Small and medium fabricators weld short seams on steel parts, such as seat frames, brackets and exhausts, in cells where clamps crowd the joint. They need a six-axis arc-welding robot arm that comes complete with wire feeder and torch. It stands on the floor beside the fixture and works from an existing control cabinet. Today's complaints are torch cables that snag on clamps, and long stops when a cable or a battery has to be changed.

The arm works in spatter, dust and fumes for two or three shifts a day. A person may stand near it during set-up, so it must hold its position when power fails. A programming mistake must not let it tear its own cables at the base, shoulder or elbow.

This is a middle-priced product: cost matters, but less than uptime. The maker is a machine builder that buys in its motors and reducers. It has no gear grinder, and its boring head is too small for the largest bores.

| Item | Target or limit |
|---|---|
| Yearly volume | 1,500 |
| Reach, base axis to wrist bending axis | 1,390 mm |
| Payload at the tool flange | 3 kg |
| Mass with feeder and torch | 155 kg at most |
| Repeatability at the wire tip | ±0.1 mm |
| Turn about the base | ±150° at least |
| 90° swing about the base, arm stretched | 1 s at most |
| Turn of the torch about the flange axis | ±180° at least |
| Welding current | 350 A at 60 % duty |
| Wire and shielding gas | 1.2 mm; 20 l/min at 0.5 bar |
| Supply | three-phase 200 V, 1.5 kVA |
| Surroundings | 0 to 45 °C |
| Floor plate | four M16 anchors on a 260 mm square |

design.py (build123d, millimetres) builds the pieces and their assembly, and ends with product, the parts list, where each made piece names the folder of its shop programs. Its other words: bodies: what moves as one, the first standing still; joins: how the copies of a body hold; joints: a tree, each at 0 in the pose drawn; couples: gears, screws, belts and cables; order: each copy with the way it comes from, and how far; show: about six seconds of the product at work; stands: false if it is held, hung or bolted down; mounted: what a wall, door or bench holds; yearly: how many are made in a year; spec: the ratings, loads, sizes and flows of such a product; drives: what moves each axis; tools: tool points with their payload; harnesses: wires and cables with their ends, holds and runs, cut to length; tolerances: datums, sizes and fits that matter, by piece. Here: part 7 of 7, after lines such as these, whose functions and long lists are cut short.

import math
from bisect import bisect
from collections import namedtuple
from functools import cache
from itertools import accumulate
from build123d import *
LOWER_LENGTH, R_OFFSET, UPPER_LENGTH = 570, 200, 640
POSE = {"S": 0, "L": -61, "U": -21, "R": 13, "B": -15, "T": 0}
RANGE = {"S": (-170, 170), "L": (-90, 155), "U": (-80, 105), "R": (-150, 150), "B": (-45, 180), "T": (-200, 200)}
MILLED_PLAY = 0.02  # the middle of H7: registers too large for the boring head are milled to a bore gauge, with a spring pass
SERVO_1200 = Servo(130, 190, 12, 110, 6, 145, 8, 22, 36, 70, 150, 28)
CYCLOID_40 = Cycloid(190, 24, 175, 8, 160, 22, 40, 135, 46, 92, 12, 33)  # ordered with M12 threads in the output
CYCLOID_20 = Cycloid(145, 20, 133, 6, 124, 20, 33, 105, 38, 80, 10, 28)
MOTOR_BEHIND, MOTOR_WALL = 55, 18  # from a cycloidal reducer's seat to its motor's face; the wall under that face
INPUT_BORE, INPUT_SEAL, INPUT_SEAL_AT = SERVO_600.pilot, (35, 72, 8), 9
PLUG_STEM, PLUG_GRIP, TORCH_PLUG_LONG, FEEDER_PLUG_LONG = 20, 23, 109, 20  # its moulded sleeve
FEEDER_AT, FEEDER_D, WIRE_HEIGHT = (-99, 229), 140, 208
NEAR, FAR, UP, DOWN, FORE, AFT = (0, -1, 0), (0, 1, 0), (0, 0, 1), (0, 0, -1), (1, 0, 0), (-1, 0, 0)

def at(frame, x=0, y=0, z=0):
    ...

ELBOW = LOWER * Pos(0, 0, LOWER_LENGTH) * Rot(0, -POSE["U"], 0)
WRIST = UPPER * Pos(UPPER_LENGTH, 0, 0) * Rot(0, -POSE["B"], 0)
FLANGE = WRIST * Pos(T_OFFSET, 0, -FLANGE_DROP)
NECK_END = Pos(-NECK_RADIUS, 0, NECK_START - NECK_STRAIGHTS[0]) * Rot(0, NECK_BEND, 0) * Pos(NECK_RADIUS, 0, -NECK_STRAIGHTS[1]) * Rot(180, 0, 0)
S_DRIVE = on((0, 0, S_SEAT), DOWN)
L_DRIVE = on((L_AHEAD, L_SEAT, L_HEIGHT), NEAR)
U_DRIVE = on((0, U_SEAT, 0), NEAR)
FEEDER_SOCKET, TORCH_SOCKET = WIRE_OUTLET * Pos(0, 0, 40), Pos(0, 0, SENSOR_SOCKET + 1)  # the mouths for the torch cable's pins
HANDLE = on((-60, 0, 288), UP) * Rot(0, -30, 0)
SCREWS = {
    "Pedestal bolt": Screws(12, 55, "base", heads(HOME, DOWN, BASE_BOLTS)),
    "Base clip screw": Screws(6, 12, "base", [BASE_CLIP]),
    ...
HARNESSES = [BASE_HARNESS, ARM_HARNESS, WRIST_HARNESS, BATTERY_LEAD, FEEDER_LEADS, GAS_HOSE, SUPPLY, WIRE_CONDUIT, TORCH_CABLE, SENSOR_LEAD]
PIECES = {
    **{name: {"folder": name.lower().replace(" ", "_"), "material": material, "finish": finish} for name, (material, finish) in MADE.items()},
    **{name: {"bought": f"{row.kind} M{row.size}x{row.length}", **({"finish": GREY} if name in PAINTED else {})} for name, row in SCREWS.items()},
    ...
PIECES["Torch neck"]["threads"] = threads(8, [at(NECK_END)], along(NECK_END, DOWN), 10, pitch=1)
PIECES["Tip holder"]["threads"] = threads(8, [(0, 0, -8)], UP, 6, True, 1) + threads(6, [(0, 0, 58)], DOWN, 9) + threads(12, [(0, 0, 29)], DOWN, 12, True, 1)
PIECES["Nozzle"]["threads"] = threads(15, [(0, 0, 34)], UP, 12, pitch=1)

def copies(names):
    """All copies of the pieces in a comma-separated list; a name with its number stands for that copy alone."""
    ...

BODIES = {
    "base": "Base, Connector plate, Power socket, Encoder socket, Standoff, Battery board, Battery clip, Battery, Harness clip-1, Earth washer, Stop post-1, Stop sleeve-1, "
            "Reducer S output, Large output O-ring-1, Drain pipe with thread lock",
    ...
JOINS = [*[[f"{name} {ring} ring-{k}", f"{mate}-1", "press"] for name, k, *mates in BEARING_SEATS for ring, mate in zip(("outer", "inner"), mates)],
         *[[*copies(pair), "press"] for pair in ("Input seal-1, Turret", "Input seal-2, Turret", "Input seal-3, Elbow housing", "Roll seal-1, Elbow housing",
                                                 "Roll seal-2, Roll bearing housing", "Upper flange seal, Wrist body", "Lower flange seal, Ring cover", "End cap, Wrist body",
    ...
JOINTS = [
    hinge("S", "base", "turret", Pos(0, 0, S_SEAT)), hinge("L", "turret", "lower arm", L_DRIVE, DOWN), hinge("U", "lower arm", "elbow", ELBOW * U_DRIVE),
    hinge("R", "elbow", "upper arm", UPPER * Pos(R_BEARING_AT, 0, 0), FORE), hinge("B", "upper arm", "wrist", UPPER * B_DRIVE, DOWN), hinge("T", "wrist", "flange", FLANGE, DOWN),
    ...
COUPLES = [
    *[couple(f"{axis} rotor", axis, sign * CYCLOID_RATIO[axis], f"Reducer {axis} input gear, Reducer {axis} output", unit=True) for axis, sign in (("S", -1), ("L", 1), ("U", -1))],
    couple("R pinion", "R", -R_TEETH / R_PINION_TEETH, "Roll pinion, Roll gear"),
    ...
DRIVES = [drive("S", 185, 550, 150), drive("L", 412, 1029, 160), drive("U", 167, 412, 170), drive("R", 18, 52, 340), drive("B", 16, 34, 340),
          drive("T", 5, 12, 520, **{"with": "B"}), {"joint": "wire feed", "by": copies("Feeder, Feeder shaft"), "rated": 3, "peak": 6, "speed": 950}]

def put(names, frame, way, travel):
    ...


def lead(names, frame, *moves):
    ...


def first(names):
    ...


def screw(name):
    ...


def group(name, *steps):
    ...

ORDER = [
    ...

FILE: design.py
    group("feeder", first("Feeder deck"), put("Feeder, Feeder head, Feeder shaft, Feed roll hub, Feed roll", ELBOW, UP, 40), screw("Feeder screw"),
          put("Wire inlet", ELBOW, AFT, 30), put("Feeder power block", ELBOW, FORE, 40), screw("Power block screw"),
          put("Feeder pressure arm, Pressure roll", ELBOW, FAR, 40), put("Shaft washer-5", ELBOW, FAR, 20), screw("Pressure arm screw"),
          put("Tension rod", ELBOW * HANDLE, FORE, 50), put("Tension rod pin", ELBOW, FAR, 30),
          *[put(name, ELBOW * HANDLE, UP, 70) for name in ("Spring seat washer", "Feeder spring", "Feeder handle")],
          group("shield", first("Terminal shield"), put("Shield grommet-1, Shield grommet-2", ELBOW, FORE, 15), put("Shield grommet-3", ELBOW, AFT, 15),
                put("Terminal strip", ELBOW, NEAR, 70), screw("Terminal strip screw"),
                group("gas valve", first("Gas valve, Gas valve coil"), put("Sealing washer-1", ELBOW, AFT, 20), put("Bulkhead fitting", ELBOW, AFT, 30),
                      put("Sealing washer-2", ELBOW, FORE, 20), put("Hose fitting", ELBOW, FORE, 30), put("Union nut-2", ELBOW, FORE, 30)),
                put("@gas valve", ELBOW, FORE, 50), put("Bulkhead nut", ELBOW, AFT, 70), put("Union nut-1", ELBOW, AFT, 70)),
          put("@shield", ELBOW, NEAR, 140), put("Shield nut", ELBOW, AFT, 60), screw("Shield screw")),
    put("@feeder", ELBOW, UP, 260), put("Insulating washer", ELBOW, UP, 220), put("Deck washer", ELBOW, UP, 220), screw("Deck screw with thread lock"),
    group("torch mount", first("Torch mount"), put("Shock sensor, Shock sensor collar, Shock sensor socket, Shock sensor head, Shock sensor boot", FLANGE, DOWN, 50), screw("Shock sensor screw")),
    put("@torch mount", FLANGE, DOWN, 40), screw("Torch mount screw"),
    lead("Feeder plug, Feeder plug sleeve", ELBOW, (24, 0, 0), (0, 0, R_OFFSET - WIRE_HEIGHT), (260, 0, 0), (0, 0, 120)), screw("Feeder plug screw"),
    put("Cable clamp", WRIST, FORE, 80), put("Torch plug, Torch plug sleeve", WRIST, UP, 300), screw("Cable pinch screw"), screw("Cable clamp screw"),
    put("Neck O-ring", FLANGE, DOWN, 30), put("Neck clamp", FLANGE, DOWN, 30),
    group("neck", first("Torch neck"), {"put": ["Neck sleeve-1"], "along": "Torch neck-1"}, put("Index pin", FLANGE, AFT, 10)), put("@neck", FLANGE, DOWN, 40), screw("Pinch screw"),
    {"put": ["Neck liner-1"], "in_place": "threaded"}, *[put(name, FLANGE * NECK_END, UP, 90) for name in ("Tip holder", "Contact tip", "Nozzle sleeve", "Nozzle")]]


def go(angles, seconds, fed=0):
    move = {axis: angle - POSE[axis] for axis, angle in zip(RANGE, angles)}
    return {"move": {**move, "wire feed": fed}, "seconds": seconds, "steady": True} if fed else {"move": move, "seconds": seconds}


def other_side(angles):
    return [-angle if axis in "SRT" else angle for axis, angle in zip(RANGE, angles)]


OVER_SEAM = (-38, -38, -41, 16, 9, 110)  # S, L, U, R, B, T

HALF_SEAM = [(-30, -37, -54, 16, 25, 114), (-36, -4, -30, 18, 21, 69), (-29, 19, -4, 12, 11, 43), (-15, 35, 18, 6, 1, 21), (0, 40, 26, 0, -3, 0)]
SHOW = [go(OVER_SEAM, 0.8), go(HALF_SEAM[0], 0.5), *[go(point, 0.5, 180 * k) for k, point in enumerate([*HALF_SEAM[1:], *map(other_side, HALF_SEAM[-2::-1])], 1)],
        go(other_side(OVER_SEAM), 0.5), go([POSE[axis] for axis in RANGE], 0.8)]


# ---- Tolerances
MILLED_BAND = [-MILLED_PLAY, 0.025]  # from the nominal size to 0.045 over it: as near to H7 as the mill holds


def register(drive, size):
    return at(drive, (size.spigot + MILLED_PLAY) / 2, 0, -size.back / 2)


def register_tolerances(drive, size, pilot):
    """A reducer's register is a datum; its motor's pilot is cut in the same set-up, within 0.03 of its axis."""
    return [{"at": register(drive, size), "size": MILLED_BAND},
            {"at": at(drive, z=2 - MOTOR_BEHIND), "d": pilot, "size": "H7" if pilot == INPUT_BORE else MILLED_BAND, "position": 0.06}]


TOLERANCES = {
    "Turret": {"general": "ISO 2768-mK", "datums": [at(S_DRIVE, CYCLOID_40.circle / 2), register(S_DRIVE, CYCLOID_40), register(L_DRIVE, CYCLOID_40)],
               "features": register_tolerances(S_DRIVE, CYCLOID_40, INPUT_BORE) + register_tolerances(L_DRIVE, CYCLOID_40, SERVO_1200.pilot + MILLED_PLAY)},
    "Elbow housing": {"general": "ISO 2768-mK", "datums": [at(U_DRIVE, CYCLOID_20.circle / 2), register(U_DRIVE, CYCLOID_20)],
                      "features": register_tolerances(U_DRIVE, CYCLOID_20, INPUT_BORE)}}

product = {
    "name": "Six-axis arc-welding robot arm with hollow wrist, wire feeder and torch",
    "yearly": 1500,
    "pieces": PIECES,
    "bodies": {body: copies(", ".join([names, *(name for name, row in SCREWS.items() if row.body == body)])) for body, names in BODIES.items()},
    "joins": JOINS,
    "joints": JOINTS,
    "couples": COUPLES,
    "drives": DRIVES,
    "tools": [{"on": "Tool flange-1", "at": at(FLANGE), "payload_kg": 3}],
    "harnesses": HARNESSES,
    "order": ORDER,
    "tolerances": TOLERANCES,
    "show": SHOW,
    "stands": False,
    "mounted": ["Base-1"],
    "spec": {"grams": 139000, "volts": 200, "watts": 1500, "celsius": [0, 45],
             "flows": [{"of": "argon", "bar": 0.5, "in": at(FLANGE * TORCH_SOCKET, 2.2, 0, TORCH_PLUG_LONG - 3), "out": at(FLANGE * NECK_END, 5, 0, 86)}]},
}
